Dear design office,

We fit out packing and fitting lines for makers of shower cabins and run them ourselves. The machines stay ours, so we pay for every repair and every idle hour. We need a pneumatic balancing manipulator arm on a floor column, with its tool, for moulded corner shower panels. We would take about 150 a year.

The usual panel weighs 14 kg and is 1.9 m tall. Others weigh up to 30 kg. Each has a niche 1,050 mm high and 350 mm wide at its mouth. The flat cheeks close in at 10 degrees each, and the seat is 420 mm above the panel's lower edge. The front face must not be touched, and the cheeks must not be pressed apart with more than 200 N.

One person takes an upright panel off the floor, raises its lower edge to 0.9 m, and brings it up to 2.5 m from the column at any height. Guiding it should take less than 50 N, and lifting should reach 0.3 m/s. People will lean on the handle with 200 N. A parked arm must stay put against a sideways nudge of 50 N at the tool.

If the air fails, arm and panel stay where they are. Nobody may be able to let go of a panel in mid-air. If a panel breaks away, the tool may jump 150 mm at most.

The halls are dusty and work two shifts. The stations have no electricity, only dry filtered air at 5 to 7 bar, up to 900 Nl/min, on a G1/2 thread (ISO 228). M20 anchors stand on a 520 mm square. The base may cover 700 mm square, the roof is at 4.5 m, and the machine may weigh 500 kg. Our fitters must be able to renew the arm's hinge bearings at the station with hand tools.

We expect a middle-priced machine. You have the usual machining, sheet-metal and welding shops, with outside suppliers for castings, mouldings, extrusions, coatings, bearings and air equipment.

Regards,
Line equipment purchasing

---

## What the panel asks of the arm

The rated panel weighs 294 N and hangs 260 mm or more in front of the tool's upright axis, so the tool must not tilt. I estimate the tool at 35 kg, the forearm at 28 kg, and links, elbow and cylinder at 100 kg together. At full reach the column sees 9.81 × (65 × 3.03 + 28 × 2.3 + 100 × 0.78) = 3.3 kNm. A 200 N push on the handlebar, about 1.05 m above the floor, adds 0.2 kNm and the panel's overhang 0.1 kNm. With no electricity, all controls are pneumatic or worked by hand.

## Choices that set the layout

| Question | Taken | Set aside, and why |
|---|---|---|
| Keeping the panel upright | Rigid parallelogram: two 1,400 mm links, 140 mm apart | Rope balancer: 294 N × 0.26 m = 76 Nm would tip the tool |
| Gripping | Four suction cups on the niche's cheeks | Friction pads: at friction 0.3 and a factor of 2 they press each cheek with 980 N |
| Lifting from a 5 bar main | 180 mm cylinder at 8 bar, behind a 2:1 intensifier | Larger bore: 228 mm with the same reserve, too big to pass under the link. Tail weight for the empty arm: 1,520 Nm on 0.4 m is 387 kg, over the mass limit |
| Hinges | Sealed self-aligning roller bearings | Plain bushes: 22.4 kN × 0.1 × 12.5 mm = 28 Nm, felt as 20 N from one hinge alone |
| Holding without air | Blocking valve and spring-applied rod lock | Blocking valve alone: if 30 kg is lost with the arm level, the trapped air expands 12 mm and the tool jumps about 150 mm, more higher up |

## Balancing on a 115 mm lever

The cylinder lies under the lower link, its pivot 115 mm below the link's. At 8 bar it gives 25,447 mm² × 0.8 = 20.4 kN, or 2,340 Nm at the link. The empty arm balances at about 5.2 bar. Thirty kilograms add 294 × 1.4 = 412 Nm, which is 1.4 bar, so the rated load needs 6.6 bar.

Between 22 degrees down and 36 degrees up, lever and load arm shrink almost together. The balance pressure stays between 6.5 and 6.7 bar, and the error reaches the hand as about 23 N. The stroke is only 110 mm. The rod eye turns less than 2 degrees against the link, so a plain maintenance-free eye is enough there. The cylinder's rear pivot turns through the whole lift and gets rollers.

A piston speed of 30 mm/s lifts the tool at 0.36 m/s. That takes about 350 Nl/min at the cylinder and, through the intensifier, 770 from the main. A 9 bar safety valve protects everything behind the intensifier.

## Hinges that weldments can carry

Each of the five roller hinges of arm and cylinder has a 25 mm pin in two 25 × 52 × 23 bearings. The inner lower hinge is loaded most, with the forearm folded back and full pressure: about 14 kN per bearing. Pin bending is 14,000 × 11.5 / 1,526 = 105 MPa. The bearings align themselves and sit in turned housings with shims, so the welded frames need no line boring at these hinges.

The lower link is a 3 mm trough closed by a 2 mm cover, because a forearm turned sideways twists it. The column is a 190 × 5 tube: 3.6 kNm / 131 cm³ = 27 MPa, and about 50 MPa beside its hand hole.

## Three upright axes turned by hand

Slew and elbow run in opposed taper rollers. Taken over the 71 mm between the slew cups' shoulders, 3.6 kNm gives 51 kN, under a quarter of the bearing's static rating. None of these axes has a motor.

Slew and elbow each have a disc brake worked by a crank. With 50 N on its handle the M20 screw presses with about 2.2 kN. At friction 0.25, two pads hold 2 × 0.25 × 2,200 × 0.188 = 207 Nm at the slew and 119 Nm at the elbow. A 50 N nudge needs 152 and 72 Nm.

The tool turns so freely that any nudge would swing it. To park it, a spring pin on the mast plate is let into one of twelve holes round the swivel housing. A 50 N nudge at the panel's far edge, 0.67 m out, gives 34 Nm: about 750 N on the 8 mm pin, or 15 MPa. Through the held tool it asks 50 × 3.70 = 185 Nm of the slew and 50 × 2.11 = 106 Nm of the elbow, still within their brakes. With the arm level, the pin's knob is 2.08 m above the floor.

## Gripping, and letting go only on the ground

The left cups run to end stops and locate the panel. The right ones press at 1.5 bar, 180 N together. At -0.6 bar and friction 0.2, four cups hold 4 × 24,300 × 0.06 × 0.2 = 1,170 N, four times the rated load.

The cups ride on a carrier that slides 6 mm on a ball rail. Its spring pushes with 186 N, 60 N more than the carrier weighs, so with a panel of about 8 kg or more on the cups it rises only when something else bears the panel's weight. Release needs both hands, the cylinder at its empty pressure and the carrier up, all for one second.

## Materials and processes at 150 a year

Plates, tubes and turned parts need no patterns or moulds at this volume.

| Pieces | Material | Process, and what it asks |
|---|---|---|
| Base, column, head, elbow bracket, forearm, gripper frame | S235 | Laser cutting, sawing, bending, welding; holes for raw tube are cut oversize |
| Links, bosses, housings of hinges, slew and elbow | S355; link ribs, hose tube and bearing rings S235 | Laser cutting, folding, turning; some seats bored after welding |
| Hinge pins, piston rod | Hardened shaft steel | Turned ends, ground; rod chromed |
| Slew and elbow spindles | 42CrMo4 | Turned, drilled through for air or hoses |
| Tool swivel spindle | Stainless 303 | Turned, four drilled air passages |
| Cylinder barrel, caps, piston, bearing cartridges, swivel housing | Aluminium 6061-T6 | Turned from tube, square or round bar |
| Brake discs | S355 slew, S235 elbow | Laser-cut, faced both sides |
| Cabinet, control box | DC01 | Laser-cut and folded |

Bearings, seals, valves, rod lock, intensifier, ball rail, the tool's spring pin, cups and guided cup cylinders are bought.

## Getting air to the tool

Air enters the column and rises through a rotary union and the hollow slew spindle to the cabinet behind the head. One 8 mm and three 4 mm lines run through a tube in the lower link, up the elbow spindle's 32 mm bore and down the forearm. Four sealed passages carry them through the tool swivel, which can turn without end. The elbow stops at 145 degrees each way, so its hoses only twist.

## Assembly and service

Weldments are painted first. The slew unit is built on the bench and bolted to the column. Head, cylinder, lower link, upper link, elbow, forearm and tool follow, then the cabinet. The hoses are drawn in before the covers go on. With the arm propped, a hinge opens from outside: pin cap and then housing off, or cartridge and then pin cap; bearing and shim follow. Taper bearings have grease nipples.

## Check against the brief

| Target | Verdict |
|---|---|
| 30 kg | Met: 6.7 bar needed at worst, 8 available |
| 2.5 m at any height | Met: 65 + 1,400 cos 36° + 125 + 1,440 = 2,763 mm at the top |
| Lower edge from floor to 0.9 m | Met: up to 1.02 m |
| Under 50 N to guide | To be tested: 23 N from geometry, plus friction; 100 N at the piston seal is felt as 8 N |
| 0.3 m/s | To be tested; sized for 0.36 |
| 900 Nl/min | To be tested; estimate 770 for a full-speed lift, without the vacuum ejector |
| 200 N on the handle | A level push is included in the load cases; for a push straight down only the rod lock was checked. Column, links, elbow and forearm have to be worked out for it, then proof-tested |
| 50 N nudge when parked | Met by calculation with both brakes and the tool's pin set; pad friction to be tested |
| Niche 1,050 × 350 mm | Met: the part of the tool inside is under 900 mm tall, and with the cups drawn in over 14 mm is free at each cheek |
| Cheeks under 200 N, face untouched | Force: 180 N at the nominal 1.5 bar, to be tested with the reducers' spread. Face: met, the tool touches only the niche |
| Air failure | Height: missed for want of reserve. The lock grips with 20 kN against 17 kN, or 19.4 kN with 200 N on the handle, where 29 kN is due. Slew and elbow are held against a push only with their brakes set, but lost air turns no upright axis: with the column 1 mm per metre out of plumb, weight pulls the tool sideways with 3,300 × 0.001 / 3.03 = 1 N. Whether friction holds that with the brakes open is to be tested; if not, the levelling and plumb screws trim it. How long the cups keep their vacuum is to be tested |
| No release in mid-air | Missed for panels under about 8 kg; else to be tested on the finished logic |
| Jump under 150 mm | Missed during a lift, by estimate: 100 mm from rest, and 0.3 m/s × 0.25 s until the lock grips adds 75 mm. The new lock must grip sooner; how soon has to be worked out, then tested |
| Dust, two shifts | Hinges and upright axes are sealed, and the piston rod has a bellows. Life isn't shown: bearings, seals and welds have to be worked out for your lifts per shift, a number I need from you |
| Anchors, G1/2, 700 mm base | Anchors and base: met, 520 mm square and 620 mm. G1/2: not yet met at the station. The column's G1/2 inlet takes a 12 mm hose. For the station's end, a 12 mm push-in fitting with a male G1/2 thread and a G1/2 socket must be packed with each machine, so that either kind of thread will do; neither is in the model yet |
| 4.5 m roof | Met: 4.0 m with the arm up |
| 500 kg | Estimate 355 to 410 kg; to be weighed |
| Hinge bearings renewed on site | Met for the ten self-aligning bearings; missed for the taper bearings of slew and elbow, which need the head or the forearm lifted off. Not shown for the tool swivel's two ball bearings: the tool must come off, and one inner ring is pressed on, so room for a puller has to be worked out. Would you accept ready-fitted exchange units, changed with a hand hoist? |
| Middle price | Not costed |

Weak spots I accept, save where I name a change:

- The short lever needs high pressure, and the intensifier roughly doubles the air used.
- The rod lock has only 17% in hand. With the cylinder empty, 200 N straight down on the handle uses 200 × 1.4 / 0.115 = 2.4 kN of the 3 kN to spare. A 30 kN lock must replace it, for 1.5 × (17 + 2.4) = 29 kN; its room has to be worked out, as a longer barrel comes still closer to the link.
- The cylinder's front cap passes less than 3 mm under the link at the top of the lift. Weld tolerances and the buffer's give can use that up, so the upper stop must be set to 32 degrees: that leaves 4.6 mm, and the panel's edge still reaches 0.94 m.
- Panels under about 8 kg are too light to hold the carrier down reliably, so one could be dropped in mid-air. You name none so light. If there is one, I need its weight, and the carrier spring must be softened to suit it and tested: too soft, it won't release a standing one.
- While both release buttons are held, a hanging panel sinks at about 0.3 m/s. To spare feet below, the release must switch a narrower throttle into the cylinder's exhaust, through a fifth air line and swivel passage, as the four are in use. Its size is to be tested, also for the tool's jump if the panel breaks away meanwhile, and setting down takes longer.

None of these changes is in the model below yet. I can't release it before the stronger and quicker lock, the upper stop's new setting, the slower sinking, the fittings for the station's end and, if you have panels under about 8 kg, the softer spring are in; the exchange units await your answer.

design.py (build123d, millimetres) builds the pieces and their assembly, and ends with product, the parts list, where each made piece names the folder of its shop programs. Its other words: bodies: what moves as one, the first standing still; joins: how the copies of a body hold; joints: a tree, each at 0 in the pose drawn; stops: copies that meet at the end of a range; loops: pins that close a linkage; followers: pushed along until they touch; springs: their two ends; cables: drawn only; order: each copy with the way it comes from, and how far; show: about six seconds of the product at work; stands: false if it is held, hung or bolted down; mounted: what a wall, door or bench holds; slings: cloth or cord fast to two bodies; carries: the load of its use; yearly: how many are made in a year; spec: the ratings, loads, sizes and flows of such a product; drives: what moves each axis; tools: tool points with their payload. Part 1 of 5:

FILE: design.py
"""Air-balanced manipulator on a floor column, with a vacuum tool for shower panels."""

from functools import cache
from math import acos, atan2, cos, degrees, hypot, radians, sin, tan

from build123d import *


# ---------------------------------------------------------------- axes and pose
SLEW_POSE, ELBOW_POSE, TOOL_POSE = 187, -77, -9
PIVOT_X, PIVOT_Z = 65, 2730  # the lower link's pivot in the head
LINK, LINK_GAP = 1400, 140  # both links between pivots; upper pivots above the lower ones
LIFT_DOWN, LIFT_UP = -22, 36  # where the buffers touch; under the whole arm the lower one gives 2.5 degrees, and the tool clears the floor by 35
ELBOW_X = 125  # outer pivots to the elbow's axis
FOREARM_REACH = 1440
PAYLOAD_KG, SUPPLY_BAR, WORK_BAR = 30, 7, 8  # the main may fall to 5 bar; the intensifier makes the working pressure from it
SEAT_PLAY, CUP_PRESS = 0.02, 0.06  # a ball bearing's outer ring slides into its seat (H7); a taper bearing's cup is pressed to its shoulder (P7)
SLIP = 0.3  # play of a piece that is slipped into a cut hole and welded
G_HALF, G_HALF_PITCH, G_HALF_CORE = 20.955, 1.814, 19  # pipe thread G1/2, ISO 228
G_QUARTER, G_QUARTER_PITCH = 13.157, 1.337  # pipe thread G1/4, ISO 228
G_EIGHTH, G_EIGHTH_PITCH = 9.728, 0.907  # pipe thread G1/8, ISO 228
PORT, PORT_PITCH, SIGNAL_PORT = 10, 1, 5  # M10x1 and M5 for push-in fittings
NIPPLE = 6  # M6x1 for grease nipples
PITCH = {4: 0.7, 5: 0.8, 6: 1, 8: 1.25, 10: 1.5, 12: 1.75, 16: 2, 20: 2.5}
CLEAR = {4: 4.5, 5: 5.5, 6: 6.6, 8: 9, 10: 11, 12: 13.5, 16: 17.5}
TUBE_HOLE = {18: 18.4, 25: 25.5, 50: 50.8, 88.9: 90.2}  # holes and sockets for raw tube, which may be 1% over its size

# ---------------------------------------------------------------- base and column
BASE, BASE_T = 620, 20
BASE_HOLE = 160  # drains the column
ANCHOR_PITCH, ANCHOR_HOLE = 520, 22  # for M20 floor anchors
JACK_AT = (260, 205)  # levelling screws
COLUMN_D, COLUMN_WALL, COLUMN_TOP = 190, 5, 2150
GUSSET_T, GUSSET_H, GUSSET_FOOT, GUSSET_TOP, GUSSET_RELIEF = 10, 280, 200, 50, (42, 95)
INLET_Z, INLET_ANGLE = 2015, -45
HAND_HOLE, HAND_HOLE_Z, HATCH_LAP, HATCH_T = (160, 100), 1995, 20, 2  # on the far side, to reach the rotary union
FLANGE_D, FLANGE_T, FLANGE_CIRCLE, FLANGE_BOLTS = 280, 20, 240, 6

# ---------------------------------------------------------------- slew unit; z from the column's top
HOUSING_D, HOUSING_TOP, HOUSING_BORE = 180, 164, 110
SKIRT_D, SKIRT_H = 170, 17  # ends above the rotary union's hexagon, so that a spanner gets at it
SLEW_BEARING = (80, 125, 29, 22)  # 32016 X: bore, outside, width, cup width
SLEW_SEAL, SLEW_SEAL_Z = (100, 130, 12), 31.5  # on a shoulder of its own, so far from the cup's
SLEW_LOWER_Z, SLEW_UPPER_Z, SLEW_NIPPLE_Z = 49, 120, 85  # shoulders of the two cups, and the grease nipple on the far side
SLEW_RING_H, SLEW_NUT = 15, (80, 2, 100, 20)  # locknut GUK 16: thread, pitch, outside, height
SPINDLE_FLANGE_D, SPINDLE_FLANGE_T, SPINDLE_CIRCLE, SPINDLE_SPIGOT, SPINDLE_END = 142, 22, 116, 60, -18
STAY_T, STAY_PITCH, STAY_POST_L, UNION_PITCH, UNION_D = 4, 150, 25, 54, 40
STAY_Z = -SKIRT_H - STAY_POST_L
DISC_T, DISC_SINK, PEG_HOLES, PEG_HOLE = 6, 13.5, 12, 12.5  # both discs are faced on both sides, to a run-out under 0.1
SLEW_DISC_D, SLEW_DISC_BORE, SLEW_DISC_CIRCLE, SLEW_PEG_R = 410, 112, 158, 145
PEG_BLOCK, PEG_BLOCK_H, PEG_ANGLES = 40, 23, (0, 150)  # set on top of the disc, a block passes 2 mm under the head's floor

# ---------------------------------------------------------------- end stops of slew and elbow
BUMPER, BUMPER_PLATE, BUMPER_PITCH, BUMPER_LIFT = (40, 20, 30), (62, 20, 4), 50, 1  # polyurethane on a steel plate; takes 40 J in a third of its length
SLEW_STOP_ANGLE = 45  # from the calliper to a peg whose block lies flat on a bumper
SLEW_ARM_ROOT, SLEW_ARM_PIN, SLEW_PIN_AT = [(28, 100), (56, 100)], (10, 35), (44, 84)  # two pins take the pegs' blow off the arm's screws
ELBOW_SWING, STRIKER, STRIKER_R, STRIKER_GAP = 145, (40, 25), 150, 2  # the striker hangs under the forearm, outside the disc and so far above the bracket
ELBOW_STOP_T, ELBOW_STOP_HEEL = 20, (184, 54)

# ---------------------------------------------------------------- brakes; z from the disc's face on the screw's side
PAD_D, PAD_T, PAD_GAP = 30, 4.8, 0.2  # the fixed pad's gap; the disc springs across it
SHOE_GAP = 0.1  # the moving pad's gap as the cranks stand; swung open, it is over 0.6
SHOE_T, SHOE_STEM, SHOE_ORING = 4, (8.4, 9), (6, 1.5)  # the shoe stands still while the screw turns on its greased back
SCREW_FOOT, SCREW_TIP, SCREW_SOCKET = SHOE_GAP + PAD_T + SHOE_T, 15, (8.5, 10)
PAD_SHIM = 1  # sets the fixed pad's gap; picked from 0.5 to 1.5 at assembly
JAW_Z, JAW_T, ANVIL_T, CALLIPER_W = 10, 15, 10, 48
ANVIL_Z = -DISC_T - PAD_GAP - PAD_T  # the face that carries the fixed pad
PAD_INSET = 17  # from the disc's rim to the screw
CALLIPER_BOLT, SPACER_L, SPACER_H = (35, 13), 25, 20
BRAKE_THREAD, CRANK_SEAT, CRANK_HEXAGON = 20, 13.5, 12  # the crank is set on its hexagon at assembly, and again as the pads wear
CRANK_L, CRANK_W, CRANK_T, CRANK_LIFT = 120, 28, 8, 2
HANDLE_D, HANDLE_L = 22, 170
SLEW_CRANK_POSE, ELBOW_CRANK_POSE = 10, 30
SLEW_ARM_SCREW = (60, 62)
BRAKE_SWING = 360 * SHOE_GAP / PITCH[BRAKE_THREAD]

# ---------------------------------------------------------------- head
FLOOR_Z = COLUMN_TOP + HOUSING_TOP + DISC_T + JAW_Z + JAW_T
FLOOR_T, FLOOR_RIM = 20, 7
POST_BACK, POST_FRONT, POST_W, POST_T, POST_R = -105, 85, 250, 6, 8
POST_Z, POST_STEP, POST_TOP, FRONT_TOP = FLOOR_Z + FLOOR_T, 2582, 2950, 2550
FRONT_FACE = POST_FRONT - 4
POST_HOSE_Z, POST_HOSE_Y, HOSE_HOLE = 2455, 40, 24
PLATE_T = 20
PLATE_OUTLINE = [(115, 2568), (115, 3026), (5, 3026), (POST_BACK, POST_TOP), (POST_BACK, 2625), (-15, 2568)]
PLATE_SCREWS = [(-45, 2950), (-26, 2596)]  # on the far side the upper one holds the axle's keeper
CABINET, CABINET_Z, SHEET_T = (280, 400, 128), 2775, 1.5
CABINET_SCREWS, COVER_POSTS = (190, 320), (230, 250)
VALVE_PLATE, VALVE_PLATE_T, PLATE_SPACER_L, COVER_POST_L = (250, 350), 4, 15, 110
VALVE_PLATE_Z = SHEET_T + PLATE_SPACER_L
GLAND_Z, GLAND_HOLE = 104, 18
TOP_GLANDS, BOTTOM_GLANDS = (-92, -66, 102), (POST_HOSE_Y, -POST_HOSE_Y, -10, 102)
VALVES = {  # middle on the plate, width and height
    "filter": ((70, -95), (60, 110)), "booster": ((-55, -100), (80, 100)), "lock": ((12, -95), (44, 90)), "manifold": ((0, 0), (220, 30)),
    "empty": ((15, 100), (50, 94)), "sequence": ((72, 100), (50, 94)), "selector": ((-55, 105), (56, 70)), "set-down": ((-30, 34), (120, 30)),
}
VALVE_H, KNOB_D = 40, 28
GAUGE_HOLE, AIR_GAUGES = 50.5, [(50, 160), (-20, 160)]  # working and balance pressure, in the cabinet's cover
INTENSIFIER_AT, INTENSIFIER, INTENSIFIER_FOOT, INTENSIFIER_PITCH = (-47, 2780), (70, 290, 48), (108, 90, 8), (88, 64)  # on the far head plate
TANK_D, TANK_L, TANK_FEET, TANK_Y, TANK_Z = 110, 280, 320, -20, 55
SAFETY_AT, SAFETY_SOCKET, SAFETY_BAR = 32, (22, 15), 9  # the safety valve stands on the reservoir, beside its port

# ---------------------------------------------------------------- pivots
PIN_D, PIN_PLAY, PIVOT_BEARING = 25, 0.04, (25, 52, 23)  # BS2-2205-2RS: self-aligning to 0.5 degrees, so that the weldments need no line boring
SEAT_D, BEARING_W = PIVOT_BEARING[1] + SEAT_PLAY, PIVOT_BEARING[2]
BOSS_HOLE, NOSE_D, CAP_T, CAP_SINK = 40, 33, 6, 18  # the countersink takes an ISO 10642 M8
PIVOT_SHIM = (42, 51.9, 0.5)  # DIN 988, behind the outer ring; picked to the weldments' measured widths
SPIGOT_L, SPIGOT_PLAY = 22, 0.1  # of the bearings' housings and cartridges
RING_Y, SIDE_Y = 105, 100  # inner faces of the lower link's bearing rings; outer faces of the elbow's sides
HEAD_SPAN, LOWER_SPAN, UPPER_SPAN = (2 * (y - SPIGOT_L) for y in (POST_W / 2 + PLATE_T, RING_Y + PLATE_T, SIDE_Y))  # between the bearings of a pivot
PIVOT_FLANGE_D, PIVOT_FLANGE_T, PIVOT_SPIGOT, PIVOT_LIP, RETAINER_CIRCLE = 88, 5, 60, 46, 74
CARTRIDGE, CARTRIDGE_T, CARTRIDGE_CORNER, CARTRIDGE_PITCH, CARTRIDGE_SPIGOT, LEVEL_TRAVEL = 90, 10, 116, 64, 64, 1.5
CAP_ROOM, CAP_ROOM_DEPTH = 32, BEARING_W + CAP_T + 1  # inside the cartridge

# ---------------------------------------------------------------- links; from each link's pivot in the head
TROUGH_W, TROUGH_H, TROUGH_T, TROUGH_R, TROUGH_Z = 230, 88, 3, 6, 16
TROUGH_FROM, TROUGH_TO, RING_D = 165, 1270, PIVOT_FLANGE_D
CHEEK_T, CHEEK_LAP, INNER_CHEEK_R, OUTER_CHEEK_R = 6, 70, 45, 52
LUG_X, LUG_DROP, LUG_R, LUG_T, LUG_Y, LUG_NECK, LUG_SINK = 905, 72, 30, 10, 30, 106, 26
LUG_BACK = 240  # inside the trough, welded to its floor and its cover
RIB_T, RIB_H, RIB_INSET, LINK_COVER_T, HOSE_Y, HOSE_Z = 6, 38, 8, 2, 78, 39
HOSE_TUBE = (25, 1.2)  # leads the hoses through the closed link
UPPER_D, UPPER_WALL, UPPER_END = 100, 3, 40
STOP_X, STOP_Z, STOP_LUG_T, STOP_LUG_Y, STOP_BLOCK, TRUNNION = 295, 120, 10, 25.5, (30, 50, 40), (16, 12)
AXLE_X, AXLE_Z, AXLE_D, ROD_HEAD, ROD_HEAD_END = 30, 2995, 35, (158, 50, 50), 128
AXLE_HOLE, AXLE_COLLAR = 35.5, (56, 16)  # two collars are slid up to the rod's head
AXLE_PROUD, KEEPER_W, KEEPER_T = 2, 40, 4  # the axle runs through both plates and is held at one end, so the head may be 2 mm off its width
EYE_SHIM = (25.1, 35, 1)  # DIN 988, picked from 0.5 to 2 to the lugs' measured gap
STOP_ROD_FROM, STOP_ROD_L, STOP_WAY, BUFFER_D, BUFFER_L = 108, 335, 13, 44, 20
BUFFER_WASHER_T = 6  # carries the whole arm when it is let down on its stop

# ---------------------------------------------------------------- lift cylinder; along it from its pivot in the head
LEVER = 115  # that pivot lies so far under the lower link's
BORE, BARREL_D, BARREL_L = 180, 190, 330  # balances the rated load at 6.6 bar
END_CAP, END_CAP_T, END_CAP_CORNER = 190, 30, 252
CAP_SPIGOT, CAP_ORING, AIR_WAY = 12, (175, 3), 12
TIE_PITCH, TIE_D, TIE_HOLE, TIE_END, TIE_THREAD = 150, 12, 12.5, 17, 24
FOOT_X, FOOT_T, FOOT_SIZE, FOOT_LUG_Y, FOOT_SCREWS = 128, 12, (150, 110), 55, (60, 76)
REAR_X = FOOT_X + FOOT_T
FRONT_X = REAR_X + 2 * END_CAP_T + BARREL_L
GLAND_D, GLAND_L = 64, 55
ROD_D, ROD_BUSH, WIPER, AIR_R = 40, (46, 50), (48, 7), 62
ROD_GROUND = ROD_D - 0.08  # 39.96 when chromed; the bush is pressed in on a mandrel that leaves it 40 H7
PISTON_X, PISTON_L, PISTON_NECK, PISTON_SEAL, GUIDE_BAND = 236, 45, 20, (160, 10), (177, 15)
NECK_SEAT, NECK_SEAT_L = PISTON_NECK + 3.2, 2.7  # in the piston, for the O-ring 20 x 2 on the rod's neck
NECK_LEAD_L, NECK_LEAD_ANGLE, NECK_LEAD_R = 1.2, 20, 0.3  # that seat's lead-in with rounded edges, ISO 3601-2
NUT_POCKET = (44, 26)  # in the rear cap, so that little air lies behind the piston
LOCK_D, LOCK_L, LOCK_FACE, LOCK_CIRCLE, LOCK_STEM_HOLE = 164, 130, (112, 5), 92, 16  # the rod lock, in the barrel's front end
ROD_THREAD, ROD_PITCH, ROD_THREAD_L, EYE_L, EYE_NUT, BALL_W = 24, 2, 50, 94, 12, 20
RAM_L, RAM_TILT = hypot(LUG_X, LEVER - LUG_DROP), degrees(atan2(LEVER - LUG_DROP, LUG_X))
ROD_SHOULDER = round(RAM_L) - EYE_L - EYE_NUT

# ---------------------------------------------------------------- elbow; from the lower outer pivot
SIDE_T, SIDE_BACK, SIDE_FRONT, BRACKET_TOP, BRACKET_BOTTOM = 10, -48, 70, 225, 60
DECK_T, DECK_BACK, SOLE_BACK, NOSE_R, NOSE_T, NOSE_FLANK = 6, -40, 20, 76, 2, 18
NECK_D, NECK_TOP, SLEEVE_D, SLEEVE_BORE, SLEEVE_END = 108, 290, 90, 75, 63
ELBOW_BEARING, ELBOW_SEAL, ELBOW_SEAL_Z, ELBOW_NIPPLE_Z = (50, 80, 20, 15.5), (60, 82, 7), 22, 242  # 32010 X
ELBOW_LOWER_Z, ELBOW_UPPER_Z, ELBOW_RING_H, ELBOW_NUT = 115, 260, 13, (50, 1.5, 68, 14)  # locknut GUK 10
ELBOW_FLANGE_D, ELBOW_FLANGE_T, ELBOW_CIRCLE, ELBOW_SPIGOT, ELBOW_WAY, ELBOW_END = 88, 12, 72, 44, 32, 65
ELBOW_DISC_D, ELBOW_DISC_BORE, ELBOW_DISC_CIRCLE, ELBOW_HOLE_R = 250, 70, 94, 78
ARM_PIN = (10, 20)  # takes the brake's drag off the calliper's screws
CONDUIT_R, CONDUIT_PITCH = 34, 112

# ---------------------------------------------------------------- forearm; z from the lower outer pivot, but TOOL_Z from the floor
HUB_Z, HUB_FOOT_T, HUB, HUB_WALL, HUB_H, HUB_RIM = NECK_TOP - ANVIL_Z + ANVIL_T + PAD_SHIM, 10, 120, 5, 126, 6
HUB_ARM_SCREW, HUB_COVER_SCREW, HUB_WAY = (CALLIPER_BOLT[1], 78), (30, 45), 40
FORE_Z, FORE_SLOPE, FORE_R, FORE_D, FORE_WALL, FORE_START = 395, 15, 560, 88.9, 2.6, 340
ROOT_D, ROOT_WALL, ROOT_END = 100, 8, 420  # bored out for the forearm, which stands on the socket's shoulder
TOOL_Z, TOOL_FLANGE_D, TOOL_FLANGE_T, TOOL_CIRCLE, TOOL_SPIGOT, TOOL_SPIGOT_D = 2190, 136, 12, 114, 4, 80  # the forearm is butted on the flange
FORE_HOSE_HOLE, FORE_HOSE_Z, FORE_HOSE_ANGLES = 20, 118, (135, 0)  # above the tool flange

# ---------------------------------------------------------------- tool swivel; z from the forearm's flange
SWIVEL_D, SWIVEL_L, SWIVEL_SEAT = 96, 118, -24
SWIVEL_UPPER, SWIVEL_LOWER, SWIVEL_LAND = (30, 55, 13), (35, 62, 14), 34.9  # 6006-2RS, 6007-2RS and the spindle between them
SWIVEL_RINGS, SWIVEL_ORING, RING_ROOT = (-95, -82, -69, -56, -43), (30.5, 2.5), 30.6  # squeezed by 10%
SWIVEL_WAYS, SWIVEL_HOSES = (-62.5, -88.5, -49.5, -75.5), (8, 4, 4, 4)  # supply, load pressure, set-down signal, run signal
WAY_W, WAY_RELIEF, WAY_RAMP = 5, 0.6, 1.4  # each port opens into a ramped relief, which the O-rings pass unhurt
SWIVEL_PORTS, OUTLET_ANGLES, WAY_R, CROSS_WAY = (60, 22, 0, -22), (225, 45, 135, 315), 8.5, 4.5
SWIVEL_NUT, SWIVEL_FLANGE_D, SWIVEL_FLANGE_T, SWIVEL_END, MAST_CIRCLE = (30, 1.5, 44, 11), 92, 24, -146, 72
PARK_Z, PARK_R, PARK_POST, PARK_FOOT = -110, 50, (10, 28, 49), 66  # the parked tool's pin; its post's inner face and foot, from the axis, pass inside the hoses
PARK_THREAD, PARK_HOLES, PARK_HOLE = (16, 1.5), 12, (8.3, 7.5)  # the 8 mm pin goes 6 deep into the swivel housing

# ---------------------------------------------------------------- gripper; x toward the panel, z from the floor
TUBE, TUBE_WALL, MAST_PLATE, MAST_PLATE_T, MAST_END, WEB_T = 45, 2, 96, 10, 870, 2
MAST_TOP = TOOL_Z + SWIVEL_END - MAST_PLATE_T
CROSS_X, CROSS_Z, CROSS_D, CROSS_L, NECK_T = -250, 1870, 50, 260, 4
STRUT_LEAN, STRUT_FROM, BAR_AT, BAR_D, BAR_L, GRIP_L = 19, 46, 870, 25, 560, 100
TAB_Y, TAB_T, RELEASE_Z, TRIM_Z, SMALL_PITCH = 130, 5, 62, -45, 30
SPINE_X, SPINE_FROM, SPINE_TO, BEAM_Z = 260, 740, 1460, 1215
CUP_Z, CUP_D, CUP_TILT, CUP_DEPTH = (1400, 1000), 190, 10, 21.5
CUP_STROKE, CUP_SPARES = 20, (0, 5) * 2  # stroke left on the panel: the left cups stand on their end stops as its datum, the right ones press lightly
CUP_PAD, CUP_PAD_T = 58, 8
CUP_BODY, CUP_PITCH, CUP_ROD = (110, 48, 38 + CUP_STROKE), 32.5, 51 + 2 * CUP_STROKE  # guided cylinder, bore 32: body, screws, and the yoke's face with the rods out
CUP_GUIDE_D, CUP_GUIDE_PITCH, CUP_YOKE, CUP_SINK, CUP_STUD = 20, 78, (106, 44, 10), 14, 12  # its two guide rods carry the panel's weight
EJECTOR_PLATE, EJECTOR, EJECTOR_PITCH, THIN_T = (190, 170), (80, 115, 55), 60, 5
EJECTOR_HOSES, TIES_ON_MAST, TIE_ON_STRUT = 68, (1460, 1680), -200
FEELER_X, FEELER_T, FEELER_L, FEELER_BODY = 165, 8, 112, 82
FEELER_TRAVEL = (-4, 10)  # from where the panel's seat holds it; it switches 2 from its outer end

# The carrier is the spine with its cups, on an upright rail. A hanging panel holds it down; a spring lifts it only once the panel stands
CARRIER_TRAVEL, RAIL, RAIL_PITCH, RAIL_PLATE = 6, (23, 160, 18), 120, (50, 160, 10)  # profile rail of size 25
CARRIAGE, CARRIAGE_H, CARRIAGE_PITCH, CARRIAGE_PLATE = (73, 83), 33, (60, 35), (84, 60, 8)
RAIL_X = SPINE_X - TUBE / 2 - CARRIAGE_PLATE[2] - CARRIAGE_H
STANDING_X, SPRING_X, SEAT_FROM, WEB_FRONT, SPINE_LUG_W, SPINE_LUG_T = 150, 205, 165, 225, 40, 8
STANDING_Z = BEAM_Z - TUBE / 2 - FEELER_L - FEELER_TRAVEL[1]  # the standing valve's plunger just touches the beam
SPRING_WIRE, SPRING_D, SPRING_COILS, SPRING_FREE, SPRING_L = 2.8, 28, 12, 129, 72  # 186 N, which is 60 more than the spine weighs with its cups
SPRING_Z = STANDING_Z - SPINE_LUG_T - SPRING_L
SPRING_GUIDE, LIMIT_SCREW = (18, 3), (10, 90)

BOX, BOX_AT, BOX_SCREWS, BOX_POSTS = (200, 285, 86), (-145, -513), (120, 90), (170, 255)
BOX_GAUGE, BOX_INDICATORS, BOX_REGULATOR, BOX_STOP = (8, -30), [(60, 88), (74, 22), (76, -76)], (-52, 78), (-62, 15)
REGULATOR_D, STOP_D, STOP_TRAVEL = 30, 22, 5  # panel threads M30x1.5 and M22x1.5
BOX_PORT_Z, BOX_PORTS_X = 33, (-66, -41, -16, 9, 34, 59)
BOX_PORT_ROWS = [(x, 1) for x in BOX_PORTS_X] + [(x, -1) for x in BOX_PORTS_X[:4]]  # six in its top and four in its bottom
LOGIC = (160, 130, 49)
PANEL_FROM, PANEL_TO, NICHE_FROM, NICHE_TO, PANEL_GRAMS = 200, 2120, SPINE_FROM - FEELER_T - FEELER_L, 1670, 14000

# ---------------------------------------------------------------- frames
UPWARD, DOWNWARD = (Align.CENTER, Align.CENTER, Align.MIN), (Align.CENTER, Align.CENTER, Align.MAX)
FLIP, STAND, FACING, ALONG = Rot(180, 0, 0), Plane.XZ.location, Plane.YZ.location, Rot(0, 90, 0)
WORLD = Location()
TOP = Pos(0, 0, COLUMN_TOP)
HEAD = Rot(0, 0, SLEW_POSE)
SLEW = HEAD * TOP
LOWER = HEAD * Pos(PIVOT_X, 0, PIVOT_Z)
UPPER = LOWER * Pos(0, 0, LINK_GAP)
RAM = LOWER * Pos(0, 0, -LEVER) * Rot(0, -RAM_TILT, 0)
EYE = LOWER * Pos(LUG_X, 0, -LUG_DROP)
ELBOW = LOWER * Pos(LINK, 0, 0)
ELBOW_TOP = ELBOW * Pos(0, 0, LINK_GAP)
KNEE = ELBOW * Pos(ELBOW_X, 0, 0)
FORE = KNEE * Rot(0, 0, ELBOW_POSE)
FORE_AXIS = FORE * Pos(0, 0, FORE_Z) * Rot(0, FORE_SLOPE, 0)
SWIVEL = FORE * Pos(FOREARM_REACH, 0, TOOL_Z - PIVOT_Z)
SPINDLE = SWIVEL * Rot(0, 0, TOOL_POSE)
TOOL = SPINDLE * Pos(0, 0, -TOOL_Z)
STRUT = TOOL * Pos(CROSS_X, 0, CROSS_Z) * Rot(0, STRUT_LEAN, 0)
BAR = STRUT * Pos(0, 0, -BAR_AT)
BACKWARD = Plane(origin=(0, 0, 0), x_dir=(0, -1, 0), z_dir=(-1, 0, 0)).location
CAB = HEAD * Pos(POST_BACK, 0, CABINET_Z) * BACKWARD
VALVE_FACE = CAB * Pos(0, 0, VALVE_PLATE_Z + VALVE_PLATE_T)
TANK = CAB * Pos(CABINET[0] / 2, TANK_Y, TANK_Z) * Rot(0, 90, 0)
NEAR_PLATE, FAR_PLATE = (HEAD * Pos(0, side * (POST_W / 2 + PLATE_T), 0) * STAND for side in (1, -1))
DESK = STRUT * Pos(TUBE / 2, *BOX_AT) * BACKWARD
SLEW_BRAKE = HEAD * Pos(SLEW_DISC_D / 2 - PAD_INSET, 0, COLUMN_TOP + HOUSING_TOP + DISC_T)
ELBOW_BRAKE = FORE * Rot(0, 0, 90) * Pos(ELBOW_DISC_D / 2 - PAD_INSET, 0, NECK_TOP) * FLIP
STOP_RUN, STOP_RISE = PIVOT_X + STOP_X - AXLE_X, PIVOT_Z + LINK_GAP + STOP_Z - AXLE_Z
AXLE = HEAD * Pos(AXLE_X, 0, AXLE_Z)
STOP_ROD = AXLE * Rot(0, -degrees(atan2(STOP_RISE, STOP_RUN)), 0)
STOP = STOP_ROD * Pos(hypot(STOP_RUN, STOP_RISE), 0, 0)


def reach(pivot, pin, lift):
    """From a pivot in the head to a pin on a link, both measured from that link's pivot, with the arm raised by lift."""
    c, s = cos(radians(lift)), sin(radians(lift))
    return hypot(pin[0] * c - pin[1] * s - pivot[0], pin[0] * s + pin[1] * c - pivot[1])


STOP_NEAR, STOP_LEVEL, STOP_FAR = (reach((STOP_X - STOP_RUN, STOP_Z - STOP_RISE), (STOP_X, STOP_Z), a) for a in (LIFT_UP, 0, LIFT_DOWN))


def stroke_at(lift):
    return round(reach((0, -LEVER), (LUG_X, -LUG_DROP), lift) - RAM_L, 3)


def polar(r, angle):
    return r * cos(radians(angle)), r * sin(radians(angle))


def circle_of(d, count, start=0):
    return [polar(d / 2, start + 360 * k / count) for k in range(count)]


def corners(w, h):
    return [(x * w / 2, y * h / 2) for x in (-1, 1) for y in (-1, 1)]


def pair(x, y):
    return [(x, y), (x, -y)]


def on(frame, points, z=0):
    return [frame * Pos(x, y, z) for x, y in points]


def under(frame, points, z=0):
    return [place * FLIP for place in on(frame, points, z)]


def spread(places, points, z=0):
    return [spot for place in places for spot in on(place, points, z)]


def outward(frame, y):
    """Two places at y to each side, with z pointing away from the middle."""
    return [frame * Pos(0, y, 0) * Rot(-90, 0, 0), frame * Pos(0, -y, 0) * Rot(90, 0, 0)]


def upright(frame, y, t):
    """Two places for an upright plate of thickness t, with its inner face at y to each side."""
    return [frame * Pos(0, y + t, 0) * STAND, frame * Pos(0, -y, 0) * STAND]


def radial(angle, r, z):
    """A place on a round face, with z pointing out and x down."""
    return Rot(0, 0, angle) * Pos(r, 0, z) * ALONG


def bumper_seats(angle, r, width, z):
    """To each side of the x axis, the seat of a bumper that lies flat on a block of that width, when the block stands at angle and radius r."""
    back = width / 2 + BUMPER[2] + BUMPER_PLATE[2]
    return [Rot(0, 0, side * angle) * Pos(r, -side * back, z + BUMPER_LIFT) * Rot(-90 * side, 0, 0) for side in (1, -1)]


def flank(seat, spare):
    """The ends of the edge that carries a bumper."""
    return [tuple((seat * Pos(side * (BUMPER_PLATE[0] / 2 + spare))).position)[:2] for side in (-1, 1)]


def both_sides(points):
    return [*points, *[(x, -y) for x, y in reversed(points)]]


# ---------------------------------------------------------------- sketches and features that many pieces share
def half_section(*steps):
    """The section of a turned piece, from corners (diameter, z) or (diameter, z, chamfer)."""
    spots, outline = [Vector(s[0] / 2, s[1]) for s in steps], []
    for k, step in enumerate(steps):
        here, beside = spots[k], (spots[k - 1], spots[(k + 1) % len(steps)])
        outline += [here + (other - here).normalized() * step[2] for other in beside] if len(step) > 2 else [here]
    with BuildSketch(Plane.XZ) as sketch:
        Polygon(*outline, align=None)
    return sketch.sketch


def ring_section(bore, d, h, edge=0.5):
    return half_section((bore, 0, edge), (d, 0, edge), (d, h, edge), (bore, h, edge))


def lobe(points, centre, r):
    """An outline through points, anticlockwise, that closes round a circle."""
    def touch(p, side):
        dx, dy = p[0] - centre[0], p[1] - centre[1]
        return Vector(centre) + Vector(polar(r, degrees(atan2(dy, dx) + side * acos(r / hypot(dx, dy)))))
    start, end = touch(points[-1], 1), touch(points[0], -1)
    with BuildSketch() as sketch:
        with BuildLine():
            Polyline(end, *points, start)
            TangentArc(start, end, tangent=start - Vector(points[-1]))
        make_face()
    return sketch.sketch


def outline(points, r):
    with BuildSketch() as sketch:
        Polygon(*points, align=None)
        fillet(sketch.vertices(), r)
    return sketch.sketch


def box_section(w, wall):
    with BuildSketch() as sketch:
        RectangleRounded(w, w, 2 * wall)
        RectangleRounded(w - 2 * wall, w - 2 * wall, wall, mode=Mode.SUBTRACT)
    return sketch.sketch


def channel(plane, w, h, t, r):
    """The section of a sheet with both edges bent up; its underside lies on the plane's x axis."""
    with BuildSketch(plane) as sketch:
        for inset, mode in ((0, Mode.ADD), (t, Mode.SUBTRACT)):
            with Locations((0, inset)):
                RectangleRounded(w - 2 * inset, 2 * h + 2 * r, r + t - inset, align=(Align.CENTER, Align.MIN), mode=mode)
        Rectangle(w, h, align=(Align.CENTER, Align.MIN), mode=Mode.INTERSECT)
    return sketch.sketch


def fold_tray(w, h, depth, t):
    """A sheet with all four edges bent up, at a radius of one thickness."""
    extrude(channel(Plane.XZ, w, depth, t, t), h / 2 - 2 * t - 0.5, both=True)
    extrude(channel(Plane.YZ, h, depth, t, t), w / 2 - 2 * t - 0.5, both=True)


def holes(points, d):
    with Locations(*points):
        Hole(d / 2)


def tube_hole(place, d):
    """For a raw tube at place, which is laid on the hole's lower edge for welding."""
    holes([place * Pos(0, (TUBE_HOLE[d] - d) / 2)], TUBE_HOLE[d])


def sink(places, d, depth):
    with Locations(*places):
        Cylinder(d / 2, depth, align=DOWNWARD, mode=Mode.SUBTRACT)


def tapped(places, d, depth, pitch=None):
    """Blind tapped holes, drilled three pitches deeper than their thread."""
    pitch = pitch or PITCH[d]
    sink(places, d, depth)
    sink(places, core_drill(d, pitch), depth + 3 * pitch)


def core_drill(d, pitch):
    return G_HALF_CORE if d == G_HALF else round(d - pitch + 0.01, 1)


def stud(places, d, h):
    with Locations(*places):
        Cylinder(d / 2, h, align=UPWARD)


def hexagon(across, z=0):
    with BuildSketch(Plane.XY.offset(z)) as sketch:
        RegularPolygon(across / 2, 6, major_radius=False)
    return sketch.sketch


def bearing_bore(bearing, seal, seal_z, shoulder, mouth):
    """From a housing's mouth inward: a clear lead, the seal's seat and shoulder, and the cup's."""
    way, seat = (1 if mouth > shoulder else -1), bearing[1] - CUP_PRESS
    seal_end = shoulder + way * (seal_z + seal[2])
    lead = [(seal[1] + 1, mouth, 0.5), (seal[1] + 1, seal_end + 2 * way), (seal[1], seal_end)] if abs(mouth - seal_end) > 4 else [(seal[1], mouth, 0.5)]
    return [*lead, (seal[1], shoulder + way * seal_z), (seat, shoulder + way * seal_z, 0.5), (seat, shoulder)]


def grease_way(place, wall):
    sink([place], NIPPLE, 8)
    sink([place], core_drill(NIPPLE, PITCH[NIPPLE]), wall + 1)


# ================================================================ base and column
JACKS = [polar(hypot(*JACK_AT), degrees(atan2(JACK_AT[1], JACK_AT[0])) + 90 * k) for k in range(4)]
FLANGE_HOLES = circle_of(FLANGE_CIRCLE, FLANGE_BOLTS, 30)
COLUMN_L = COLUMN_TOP - FLANGE_T - BASE_T
INLET = radial(INLET_ANGLE, COLUMN_D / 2, INLET_Z - BASE_T)
HATCH_H, HATCH_ARC = HAND_HOLE[0] + 2 * HATCH_LAP, 84
HATCH_SCREWS = [radial(90, COLUMN_D / 2, side * (HATCH_H - HATCH_LAP) / 2) for side in (-1, 1)]


@cache
def make_base_plate():
    with BuildPart() as p:
        with BuildSketch():
            RectangleRounded(BASE, BASE, 12)
            Circle(BASE_HOLE / 2, mode=Mode.SUBTRACT)
        extrude(amount=BASE_T)
        holes(corners(ANCHOR_PITCH, ANCHOR_PITCH), ANCHOR_HOLE)
        holes(JACKS, 16)
    return p.part


@cache
def make_gusset():
    with BuildPart() as p:
        with BuildSketch():
            Polygon((GUSSET_RELIEF[0], 0), (GUSSET_FOOT, 0), (GUSSET_FOOT, 10), (GUSSET_TOP, GUSSET_H), (0, GUSSET_H), (0, GUSSET_RELIEF[1]), align=None)
        extrude(amount=GUSSET_T)
    return p.part


@cache
def make_column():
    with BuildPart() as p:
        Cylinder(COLUMN_D / 2, COLUMN_L, align=UPWARD)
        Hole(COLUMN_D / 2 - COLUMN_WALL)
        sink([INLET], G_HALF, 2 * COLUMN_WALL)
        with BuildSketch(Plane(radial(90, 0, HAND_HOLE_Z - BASE_T))):
            SlotOverall(*HAND_HOLE)
        extrude(amount=COLUMN_D, mode=Mode.SUBTRACT)
        sink([Pos(0, 0, HAND_HOLE_Z - BASE_T) * place for place in HATCH_SCREWS], 5, 2 * COLUMN_WALL)
    return p.part


@cache
def make_column_hatch():
    with BuildPart() as p:
        with BuildSketch(Plane.XZ.rotated((0, 0, 90 - HATCH_ARC / 2))):
            with Locations((COLUMN_D / 2, 0)):
                Rectangle(HATCH_T, HATCH_H, align=(Align.MIN, Align.CENTER))
        revolve(revolution_arc=HATCH_ARC)
        holes(HATCH_SCREWS, CLEAR[5])
    return p.part


def flange(bore):
    with BuildPart() as p:
        Cylinder(FLANGE_D / 2, FLANGE_T, align=UPWARD)
        Hole(bore / 2)
        holes(FLANGE_HOLES, CLEAR[16])
    return p.part


@cache
def make_column_flange():
    return flange(SKIRT_D + SLIP)


@cache
def make_housing_flange():
    return flange(HOUSING_D + SLIP)


# ================================================================ slew unit
SLEW_DISC_SCREWS, SPINDLE_SCREWS = circle_of(SLEW_DISC_CIRCLE, 8), circle_of(SPINDLE_CIRCLE, 8, 22.5)
SLEW_PEGS = circle_of(2 * SLEW_PEG_R, PEG_HOLES)
STAY_SCREWS, UNION_SCREWS = circle_of(STAY_PITCH, 2), circle_of(UNION_PITCH, 2)
SPINDLE_TOP = FLOOR_Z - COLUMN_TOP
SLEW_NIPPLE = radial(-90, HOUSING_D / 2, SLEW_NIPPLE_Z)
SLEW_RING_Z = SLEW_LOWER_Z - SLEW_BEARING[2] - SLEW_RING_H


@cache
def make_slew_housing():
    lower, upper = (bearing_bore(SLEW_BEARING, SLEW_SEAL, SLEW_SEAL_Z, *ends) for ends in ((SLEW_LOWER_Z, -SKIRT_H), (SLEW_UPPER_Z, HOUSING_TOP)))
    with BuildPart() as p:
        revolve(half_section(
            (SKIRT_D, -SKIRT_H, 1), (SKIRT_D, 0), (HOUSING_D, 0), (HOUSING_D, HOUSING_TOP, 1), *upper, (HOUSING_BORE, SLEW_UPPER_Z), (HOUSING_BORE, SLEW_LOWER_Z), *lower[::-1]))
        tapped(on(WORLD, SLEW_DISC_SCREWS, HOUSING_TOP), 8, 18)
        tapped(under(WORLD, STAY_SCREWS, -SKIRT_H), 6, 12)
        grease_way(SLEW_NIPPLE, (HOUSING_D - HOUSING_BORE) / 2)
    return p.part


@cache
def make_slew_spindle():
    d, shoulder, under_flange = SLEW_BEARING[0], SLEW_UPPER_Z + SLEW_BEARING[2], SPINDLE_TOP - SPINDLE_FLANGE_T
    top, relief = SPINDLE_TOP + 5, SLEW_RING_Z + 3
    with BuildPart() as p:
        revolve(half_section(
            (G_HALF_CORE, SPINDLE_END), (d, SPINDLE_END, 1.5), (d, relief), (d - 3.4, relief), (d - 3.4, relief + 5), (d, relief + 5),
            (d, shoulder), (SLEW_SEAL[0], shoulder, 1), (SLEW_SEAL[0], under_flange), (SPINDLE_FLANGE_D, under_flange, 1),
            (SPINDLE_FLANGE_D, SPINDLE_TOP, 1), (SPINDLE_SPIGOT, SPINDLE_TOP), (SPINDLE_SPIGOT, top, 1), (G_HALF_CORE, top)))
        sink([Pos(0, 0, top), Pos(0, 0, SPINDLE_END) * FLIP], G_HALF, 18)  # the air rises through the bore
        holes(SPINDLE_SCREWS, 12)
    return p.part


@cache
def make_slew_seal_ring():
    with BuildPart() as p:
        revolve(ring_section(SLEW_BEARING[0] + 0.1, SLEW_SEAL[0], SLEW_RING_H, 1))
    return p.part


@cache
def make_union_stay():
    with BuildPart() as p:
        with BuildSketch():
            SlotOverall(SKIRT_D, 60)
        extrude(amount=STAY_T)
        Hole(UNION_D / 2 + 0.5)
        holes(STAY_SCREWS, CLEAR[6])
        holes(UNION_SCREWS, CLEAR[5])
    return p.part


@cache
def make_slew_disc():
    with BuildPart() as p:
        Cylinder(SLEW_DISC_D / 2, DISC_T, align=UPWARD)
        Hole(SLEW_DISC_BORE / 2)
        holes(SLEW_DISC_SCREWS, CLEAR[8])
        holes(SLEW_PEGS, PEG_HOLE)
    return p.part


@cache
def make_peg_block():
    with BuildPart() as p:
        Box(PEG_BLOCK, PEG_BLOCK, PEG_BLOCK_H, align=UPWARD)
        Hole(12 / 2)
    return p.part


# ================================================================ brakes
CALLIPER_BOLTS, CALLIPER_END = pair(*CALLIPER_BOLT), CALLIPER_BOLT[0] + SPACER_L / 2
CRANK_Z, SHOE_RING_Z = JAW_Z + JAW_T + CRANK_LIFT, SHOE_STEM[1] - 3
SLEW_ARM_SCREWS = pair(SLEW_ARM_SCREW[0] - SLEW_DISC_D / 2 + PAD_INSET, SLEW_ARM_SCREW[1])
ELBOW_ARM_SCREWS = pair(HUB_ARM_SCREW[1] - ELBOW_DISC_D / 2 + PAD_INSET, HUB_ARM_SCREW[0])
SLEW_AXIS = PAD_INSET - SLEW_DISC_D / 2
SLEW_SEATS = [Pos(SLEW_AXIS, 0) * seat for seat in bumper_seats(SLEW_STOP_ANGLE, SLEW_PEG_R, PEG_BLOCK, JAW_T / 2)]
BUMPER_SCREWS = circle_of(BUMPER_PITCH, 2)


def calliper_outline(start):
    return outline([(start, -CALLIPER_W / 2), (CALLIPER_END, -CALLIPER_W / 2), (CALLIPER_END, CALLIPER_W / 2), (start, CALLIPER_W / 2)], 5)


@cache
def make_slew_calliper_arm():
    half = CALLIPER_W / 2
    side = [*[(x + SLEW_AXIS, y) for x, y in SLEW_ARM_ROOT], *flank(SLEW_SEATS[0], 4), (CALLIPER_BOLT[0] - SPACER_L / 2, half), (CALLIPER_END, half)]
    with BuildPart() as p:
        with BuildSketch():
            add(outline(both_sides(side)[::-1], 3))
            with Locations((SLEW_AXIS, 0)):
                Circle(SPINDLE_FLANGE_D / 2 + 2, mode=Mode.SUBTRACT)
        extrude(amount=JAW_T)
        Hole(BRAKE_THREAD / 2)
        holes(CALLIPER_BOLTS + SLEW_ARM_SCREWS, 8)
        holes(pair(SLEW_PIN_AT[0] + SLEW_AXIS, SLEW_PIN_AT[1]), SLEW_ARM_PIN[0])
        tapped(spread(SLEW_SEATS, BUMPER_SCREWS), 5, 10)
    return p.part


@cache
def make_calliper_jaw():
    with BuildPart() as p:
        extrude(calliper_outline(-PAD_D / 2 - 4), JAW_T)
        Hole(BRAKE_THREAD / 2)
        holes(CALLIPER_BOLTS, 8)
    return p.part


@cache
def make_calliper_anvil():
    with BuildPart() as p:
        extrude(calliper_outline(-PAD_D / 2 - 4), ANVIL_T)
        holes(CALLIPER_BOLTS, CLEAR[8])
    return p.part


@cache
def make_elbow_calliper_arm():
    with BuildPart() as p:
        extrude(calliper_outline(ELBOW_ARM_SCREWS[0][0] - 22), ANVIL_T)
        holes(CALLIPER_BOLTS, CLEAR[8])
        holes(ELBOW_ARM_SCREWS, 8)
        holes([(ELBOW_ARM_SCREWS[0][0], 0)], ARM_PIN[0])
    return p.part


def calliper_packing(h):
    with BuildPart() as p:
        Box(SPACER_L, CALLIPER_W, h, align=UPWARD)
        holes(pair(0, CALLIPER_BOLT[1]), CLEAR[8])
    return p.part


@cache
def make_calliper_spacer():
    return calliper_packing(SPACER_H)


@cache
def make_calliper_shim():
    with BuildPart() as p:
        add(calliper_packing(PAD_SHIM))
        Hole(CLEAR[ARM_PIN[0]] / 2)
    return p.part


@cache
def make_brake_screw():
    top, core, (socket, depth) = CRANK_Z + CRANK_T - 0.3, core_drill(6, PITCH[6]), SCREW_SOCKET
    with BuildPart() as p:
        revolve(half_section(
            (socket, SCREW_FOOT, 0.5), (BRAKE_THREAD, SCREW_FOOT, (BRAKE_THREAD - SCREW_TIP) / 2), (BRAKE_THREAD, CRANK_Z, 1.5), (CRANK_SEAT, CRANK_Z), (CRANK_SEAT, top, 0.5),
            (core, top), (core, SCREW_FOOT + depth), (socket, SCREW_FOOT + depth)))
        with BuildSketch(Plane.XY.offset(CRANK_Z)):
            Circle(BRAKE_THREAD)
            RegularPolygon(CRANK_HEXAGON / 2, 6, major_radius=False, mode=Mode.SUBTRACT)
        extrude(amount=CRANK_T, mode=Mode.SUBTRACT)
        sink([Pos(0, 0, top)], 6, 12)
    return p.part


@cache
def make_brake_shoe():
    """Carries the moving pad; an O-ring on its stem keeps it in the screw."""
    (d, length), root = SHOE_STEM, SHOE_ORING[0]
    with BuildPart() as p:
        revolve(half_section(
            (0, -SHOE_T), (PAD_D, -SHOE_T, 0.3), (PAD_D, 0, 0.3), (d, 0), (d, SHOE_RING_Z - 1), (root, SHOE_RING_Z - 1), (root, SHOE_RING_Z + 1), (d, SHOE_RING_Z + 1),
            (d, length, 0.5), (0, length)))
    return p.part


@cache
def make_crank():
    with BuildPart() as p:
        with BuildSketch():
            with Locations((CRANK_L / 2, 0)):
                SlotCenterToCenter(CRANK_L, CRANK_W)
            RegularPolygon((CRANK_HEXAGON + SLIP) / 2, 6, major_radius=False, mode=Mode.SUBTRACT)
        extrude(amount=CRANK_T)
        holes([(CRANK_L, 0)], CLEAR[8])
    return p.part


@cache
def make_brake_handle():
    with BuildPart() as p:
        revolve(half_section((0, 0), (HANDLE_D, 0, 0.5), (HANDLE_D, HANDLE_L, 2), (0, HANDLE_L)))
        tapped([FLIP], 8, 30)
    return p.part


# ================================================================ head
RETAINERS, CARTRIDGE_SCREWS = circle_of(RETAINER_CIRCLE, 4, 45), corners(CARTRIDGE_PITCH, CARTRIDGE_PITCH)


@cache
def make_head_floor():
    with BuildPart() as p:
        with BuildSketch():
            with Locations(((POST_BACK + POST_FRONT) / 2, 0)):
                RectangleRounded(POST_FRONT - POST_BACK + 2 * FLOOR_RIM, POST_W + 2 * FLOOR_RIM, 12)
        extrude(amount=FLOOR_T)
        Hole((SPINDLE_SPIGOT + SLIP) / 2)
        holes(SPINDLE_SCREWS, CLEAR[12])
        holes(pair(*SLEW_ARM_SCREW), CLEAR[8])
        holes(pair(*SLEW_PIN_AT), SLEW_ARM_PIN[0])
    return p.part

@cache
def make_head_post():
    """Lies on its back: x across the head, y up from the floor plate, z forward."""
    height, step, deep = POST_TOP - POST_Z, POST_STEP - POST_Z, POST_FRONT - POST_BACK
    with BuildPart() as p:
        extrude(channel(Plane.XZ, POST_W, deep, POST_T, POST_R), -height)
        with BuildSketch(Plane.YZ):  # the sides step back for the links
            Polygon((step, -POST_BACK), (height, -POST_BACK - 40), (height, deep), (step, deep), align=None)
        extrude(amount=POST_W, both=True, mode=Mode.SUBTRACT)
        sink(on(WORLD, [(y, POST_HOSE_Z - POST_Z) for y in BOTTOM_GLANDS[:2]], POST_T), HOSE_HOLE, POST_T)
        sink(on(Pos(0, CABINET_Z - POST_Z), corners(*CABINET_SCREWS), POST_T), 6, POST_T)
    return p.part


@cache
def make_head_front():
    with BuildPart() as p:
        with BuildSketch():
            Rectangle(POST_W - 2 * POST_T, FRONT_TOP - POST_Z, align=(Align.CENTER, Align.MIN))
        extrude(amount=POST_T)
        holes([(0, POST_HOSE_Z - POST_Z)], HOSE_HOLE)
    return p.part


@cache
def make_head_plate():
    """Drawn about the lower link's pivot."""
    with BuildPart() as p:
        extrude(outline([(x - PIVOT_X, z - PIVOT_Z) for x, z in PLATE_OUTLINE], 25), PLATE_T)
        for y in (0, -LEVER):
            holes([(0, y)], PIVOT_SPIGOT + SPIGOT_PLAY)
            holes([(u, y + v) for u, v in RETAINERS], 6)
        holes([(0, LINK_GAP)], CARTRIDGE_SPIGOT + SPIGOT_PLAY)
        holes([(u, LINK_GAP + v) for u, v in CARTRIDGE_SCREWS], 8)
        holes([(AXLE_X - PIVOT_X, AXLE_Z - PIVOT_Z)], AXLE_HOLE)
        holes([(x - PIVOT_X, z - PIVOT_Z) for x, z in PLATE_SCREWS], 8)
        tapped(on(Pos(-PIVOT_X, -PIVOT_Z) * Pos(INTENSIFIER_AT), corners(*INTENSIFIER_PITCH), PLATE_T), 8, 12)
    return p.part


def valve_screws(name):
    (x, y), (w, h) = VALVES[name]
    return [(x - w / 2 + 9, y - h / 2 + 9), (x + w / 2 - 9, y + h / 2 - 9)]


VALVE_SCREWS = [spot for name in VALVES for spot in valve_screws(name)]
CABINET_GLANDS = [
    *[Pos(x, CABINET[1] / 2, GLAND_Z) * Rot(-90, 0, 0) for x in TOP_GLANDS],
    *[Pos(x, -CABINET[1] / 2, GLAND_Z) * Rot(90, 0, 0) for x in BOTTOM_GLANDS]]
TANK_SCREWS = pair(0, TANK_FEET / 2)
KNOBS = [VALVES[name][0] for name in ("filter", "empty")]


@cache
def make_cabinet():
    with BuildPart() as p:
        fold_tray(*CABINET, SHEET_T)
        holes(corners(*CABINET_SCREWS), CLEAR[6])
        sink(CABINET_GLANDS, GLAND_HOLE, SHEET_T)
        sink(on(CAB.inverse() * TANK, TANK_SCREWS), CLEAR[8], SHEET_T)
    return p.part


@cache
def make_cabinet_cover():
    with BuildPart() as p:
        fold_tray(CABINET[0] + 2 * SHEET_T + 2, CABINET[1] + 2 * SHEET_T + 2, 16, SHEET_T)
        holes(corners(*COVER_POSTS), CLEAR[5])
        holes([(x, -y) for x, y in KNOBS], KNOB_D + 4)
        holes([(x, -y) for x, y in AIR_GAUGES], GAUGE_HOLE)
    return p.part


@cache
def make_valve_plate():
    with BuildPart() as p:
        with BuildSketch():
            RectangleRounded(*VALVE_PLATE, 6)
        extrude(amount=VALVE_PLATE_T)
        holes(corners(*CABINET_SCREWS), CLEAR[6])
        holes(corners(*COVER_POSTS), CLEAR[5])
        holes(VALVE_SCREWS, 5)
    return p.part


# ================================================================ pivots
def boss(span):
    """Its noses bear on the inner rings only."""
    d, end = BOSS_HOLE - SLIP, span / 2
    neck = end - 1
    with BuildPart() as p:
        revolve(half_section(
            (PIN_D, -end, 0.8), (NOSE_D, -end), (NOSE_D, -neck), (d, -neck, 0.5), (d, neck, 0.5), (NOSE_D, neck), (NOSE_D, end), (PIN_D, end, 0.8)))
    return p.part


def pin(clamped):
    """A little shorter than the stack that its caps clamp."""
    end = clamped / 2 - 0.5
    with BuildPart() as p:
        revolve(half_section((0, -end), (PIN_D - PIN_PLAY, -end, 1), (PIN_D - PIN_PLAY, end, 1), (0, end)))
        tapped([Pos(0, 0, end), Pos(0, 0, -end) * FLIP], 8, 17)
    return p.part


@cache
def make_head_boss():
    return boss(HEAD_SPAN)


@cache
def make_elbow_boss():
    return boss(LOWER_SPAN)


@cache
def make_upper_boss():
    return boss(UPPER_SPAN)


@cache
def make_head_pin():
    return pin(HEAD_SPAN + 2 * BEARING_W)


@cache
def make_lower_pin():
    return pin(LOWER_SPAN + 2 * BEARING_W)


@cache
def make_upper_pin():
    return pin(UPPER_SPAN + 2 * BEARING_W)


@cache
def make_eye_pin():
    return pin(2 * (LUG_Y + LUG_T))


@cache
def make_pin_cap():
    with BuildPart() as p:
        revolve(half_section((CLEAR[8], 0), (NOSE_D - 3, 0, 0.3), (NOSE_D - 3, CAP_T, 1), (CAP_SINK, CAP_T), (CLEAR[8], CAP_T - (CAP_SINK - CLEAR[8]) / 2)))
    return p.part


@cache
def make_bearing_cartridge():
    spigot, seat, top = CARTRIDGE_SPIGOT - 0.05, BEARING_W + PIVOT_SHIM[2], SPIGOT_L + CARTRIDGE_T
    with BuildPart() as p:
        revolve(half_section(
            (SEAT_D, 0, 0.5), (spigot, 0, 1), (spigot, SPIGOT_L), (CARTRIDGE_CORNER, SPIGOT_L), (CARTRIDGE_CORNER, top),
            (0, top), (0, CAP_ROOM_DEPTH), (CAP_ROOM, CAP_ROOM_DEPTH), (CAP_ROOM, seat + 1), (PIVOT_LIP, seat + 1), (PIVOT_LIP, seat), (SEAT_D, seat)))
        Box(CARTRIDGE, CARTRIDGE, top, align=UPWARD, mode=Mode.INTERSECT)
        holes(CARTRIDGE_SCREWS, 8 + 2 * LEVEL_TRAVEL)
    return p.part


@cache
def make_pivot_housing():
    """z from its outer face inward; its lip holds the bearing's outer ring."""
    spigot, end = PIVOT_SPIGOT - 0.05, PIVOT_FLANGE_T + SPIGOT_L
    lip = end - BEARING_W - PIVOT_SHIM[2]
    with BuildPart() as p:
        revolve(half_section(
            (PIVOT_LIP, 0, 1), (PIVOT_FLANGE_D, 0, 1), (PIVOT_FLANGE_D, PIVOT_FLANGE_T, 0.5), (spigot, PIVOT_FLANGE_T), (spigot, end, 1), (SEAT_D, end, 0.8), (SEAT_D, lip), (PIVOT_LIP, lip)))
        holes(RETAINERS, CLEAR[6])
    return p.part


@cache
def make_bearing_ring():
    with BuildPart() as p:
        Cylinder(RING_D / 2, PLATE_T, align=UPWARD)
        Hole((PIVOT_SPIGOT + SPIGOT_PLAY) / 2)
        holes(RETAINERS, 6)
    return p.part


# ================================================================ links
RIB_X = (TROUGH_FROM + RIB_INSET, TROUGH_TO - RIB_INSET - RIB_T)
LUG_SLOTS = pair(LUG_X, LUG_Y + LUG_T / 2)
TROUGH_FLOOR, TROUGH_INSIDE = TROUGH_Z + TROUGH_T, TROUGH_W - 2 * TROUGH_T - SLIP
CHEEK_LOW, CHEEK_HIGH = TROUGH_FLOOR + TROUGH_R, TROUGH_Z + TROUGH_H


@cache
def make_lower_link():
    with BuildPart() as p:
        extrude(channel(Plane((TROUGH_FROM, 0, TROUGH_Z), (0, 1, 0), (1, 0, 0)), TROUGH_W, TROUGH_H, TROUGH_T, TROUGH_R), TROUGH_TO - TROUGH_FROM)
        with Locations(*on(WORLD, LUG_SLOTS, TROUGH_Z)):
            Box(LUG_NECK + SLIP, LUG_T + SLIP, TROUGH_T, align=UPWARD, mode=Mode.SUBTRACT)
    return p.part


@cache
def make_link_cover():
    """Closes the trough to a box against twisting, and holds the lugs' backs."""
    with BuildPart() as p:
        with BuildSketch():
            with Locations(((TROUGH_FROM + TROUGH_TO) / 2, 0)):
                Rectangle(TROUGH_TO - TROUGH_FROM, TROUGH_INSIDE)
            with Locations(*LUG_SLOTS):
                Rectangle(LUG_BACK + SLIP, LUG_T + SLIP, mode=Mode.SUBTRACT)
        extrude(amount=LINK_COVER_T)
    return p.part


def cheek(trough_end, r, hole):
    """Laps the trough's side and cranks down to the pivot, about which it is drawn."""
    lap_end = trough_end + CHEEK_LAP
    with BuildPart() as p:
        extrude(lobe([(lap_end - 25, CHEEK_LOW), (lap_end, CHEEK_LOW + 12), (lap_end, CHEEK_HIGH - 20), (trough_end, CHEEK_HIGH)], (0, 0), r), CHEEK_T)
        Hole(hole / 2)
    return p.part


@cache
def make_inner_cheek():
    return cheek(TROUGH_FROM, INNER_CHEEK_R, BOSS_HOLE)


@cache
def make_outer_cheek():
    return cheek(LINK - TROUGH_TO, OUTER_CHEEK_R, RING_D + SLIP)


@cache
def make_link_rib():
    half = TROUGH_INSIDE / 2
    with BuildPart() as p:
        with BuildSketch():
            Polygon((8 - half, 0), (half - 8, 0), (half, 8), (half, RIB_H), (-half, RIB_H), (-half, 8), align=None)
        extrude(amount=RIB_T)
        tube_hole(Pos(HOSE_Y, HOSE_Z - TROUGH_FLOOR), HOSE_TUBE[0])
    return p.part


@cache
def make_hose_tube():
    with BuildPart() as p:
        Cylinder(HOSE_TUBE[0] / 2, TROUGH_TO - TROUGH_FROM, align=UPWARD)
        Hole(HOSE_TUBE[0] / 2 - HOSE_TUBE[1])
    return p.part
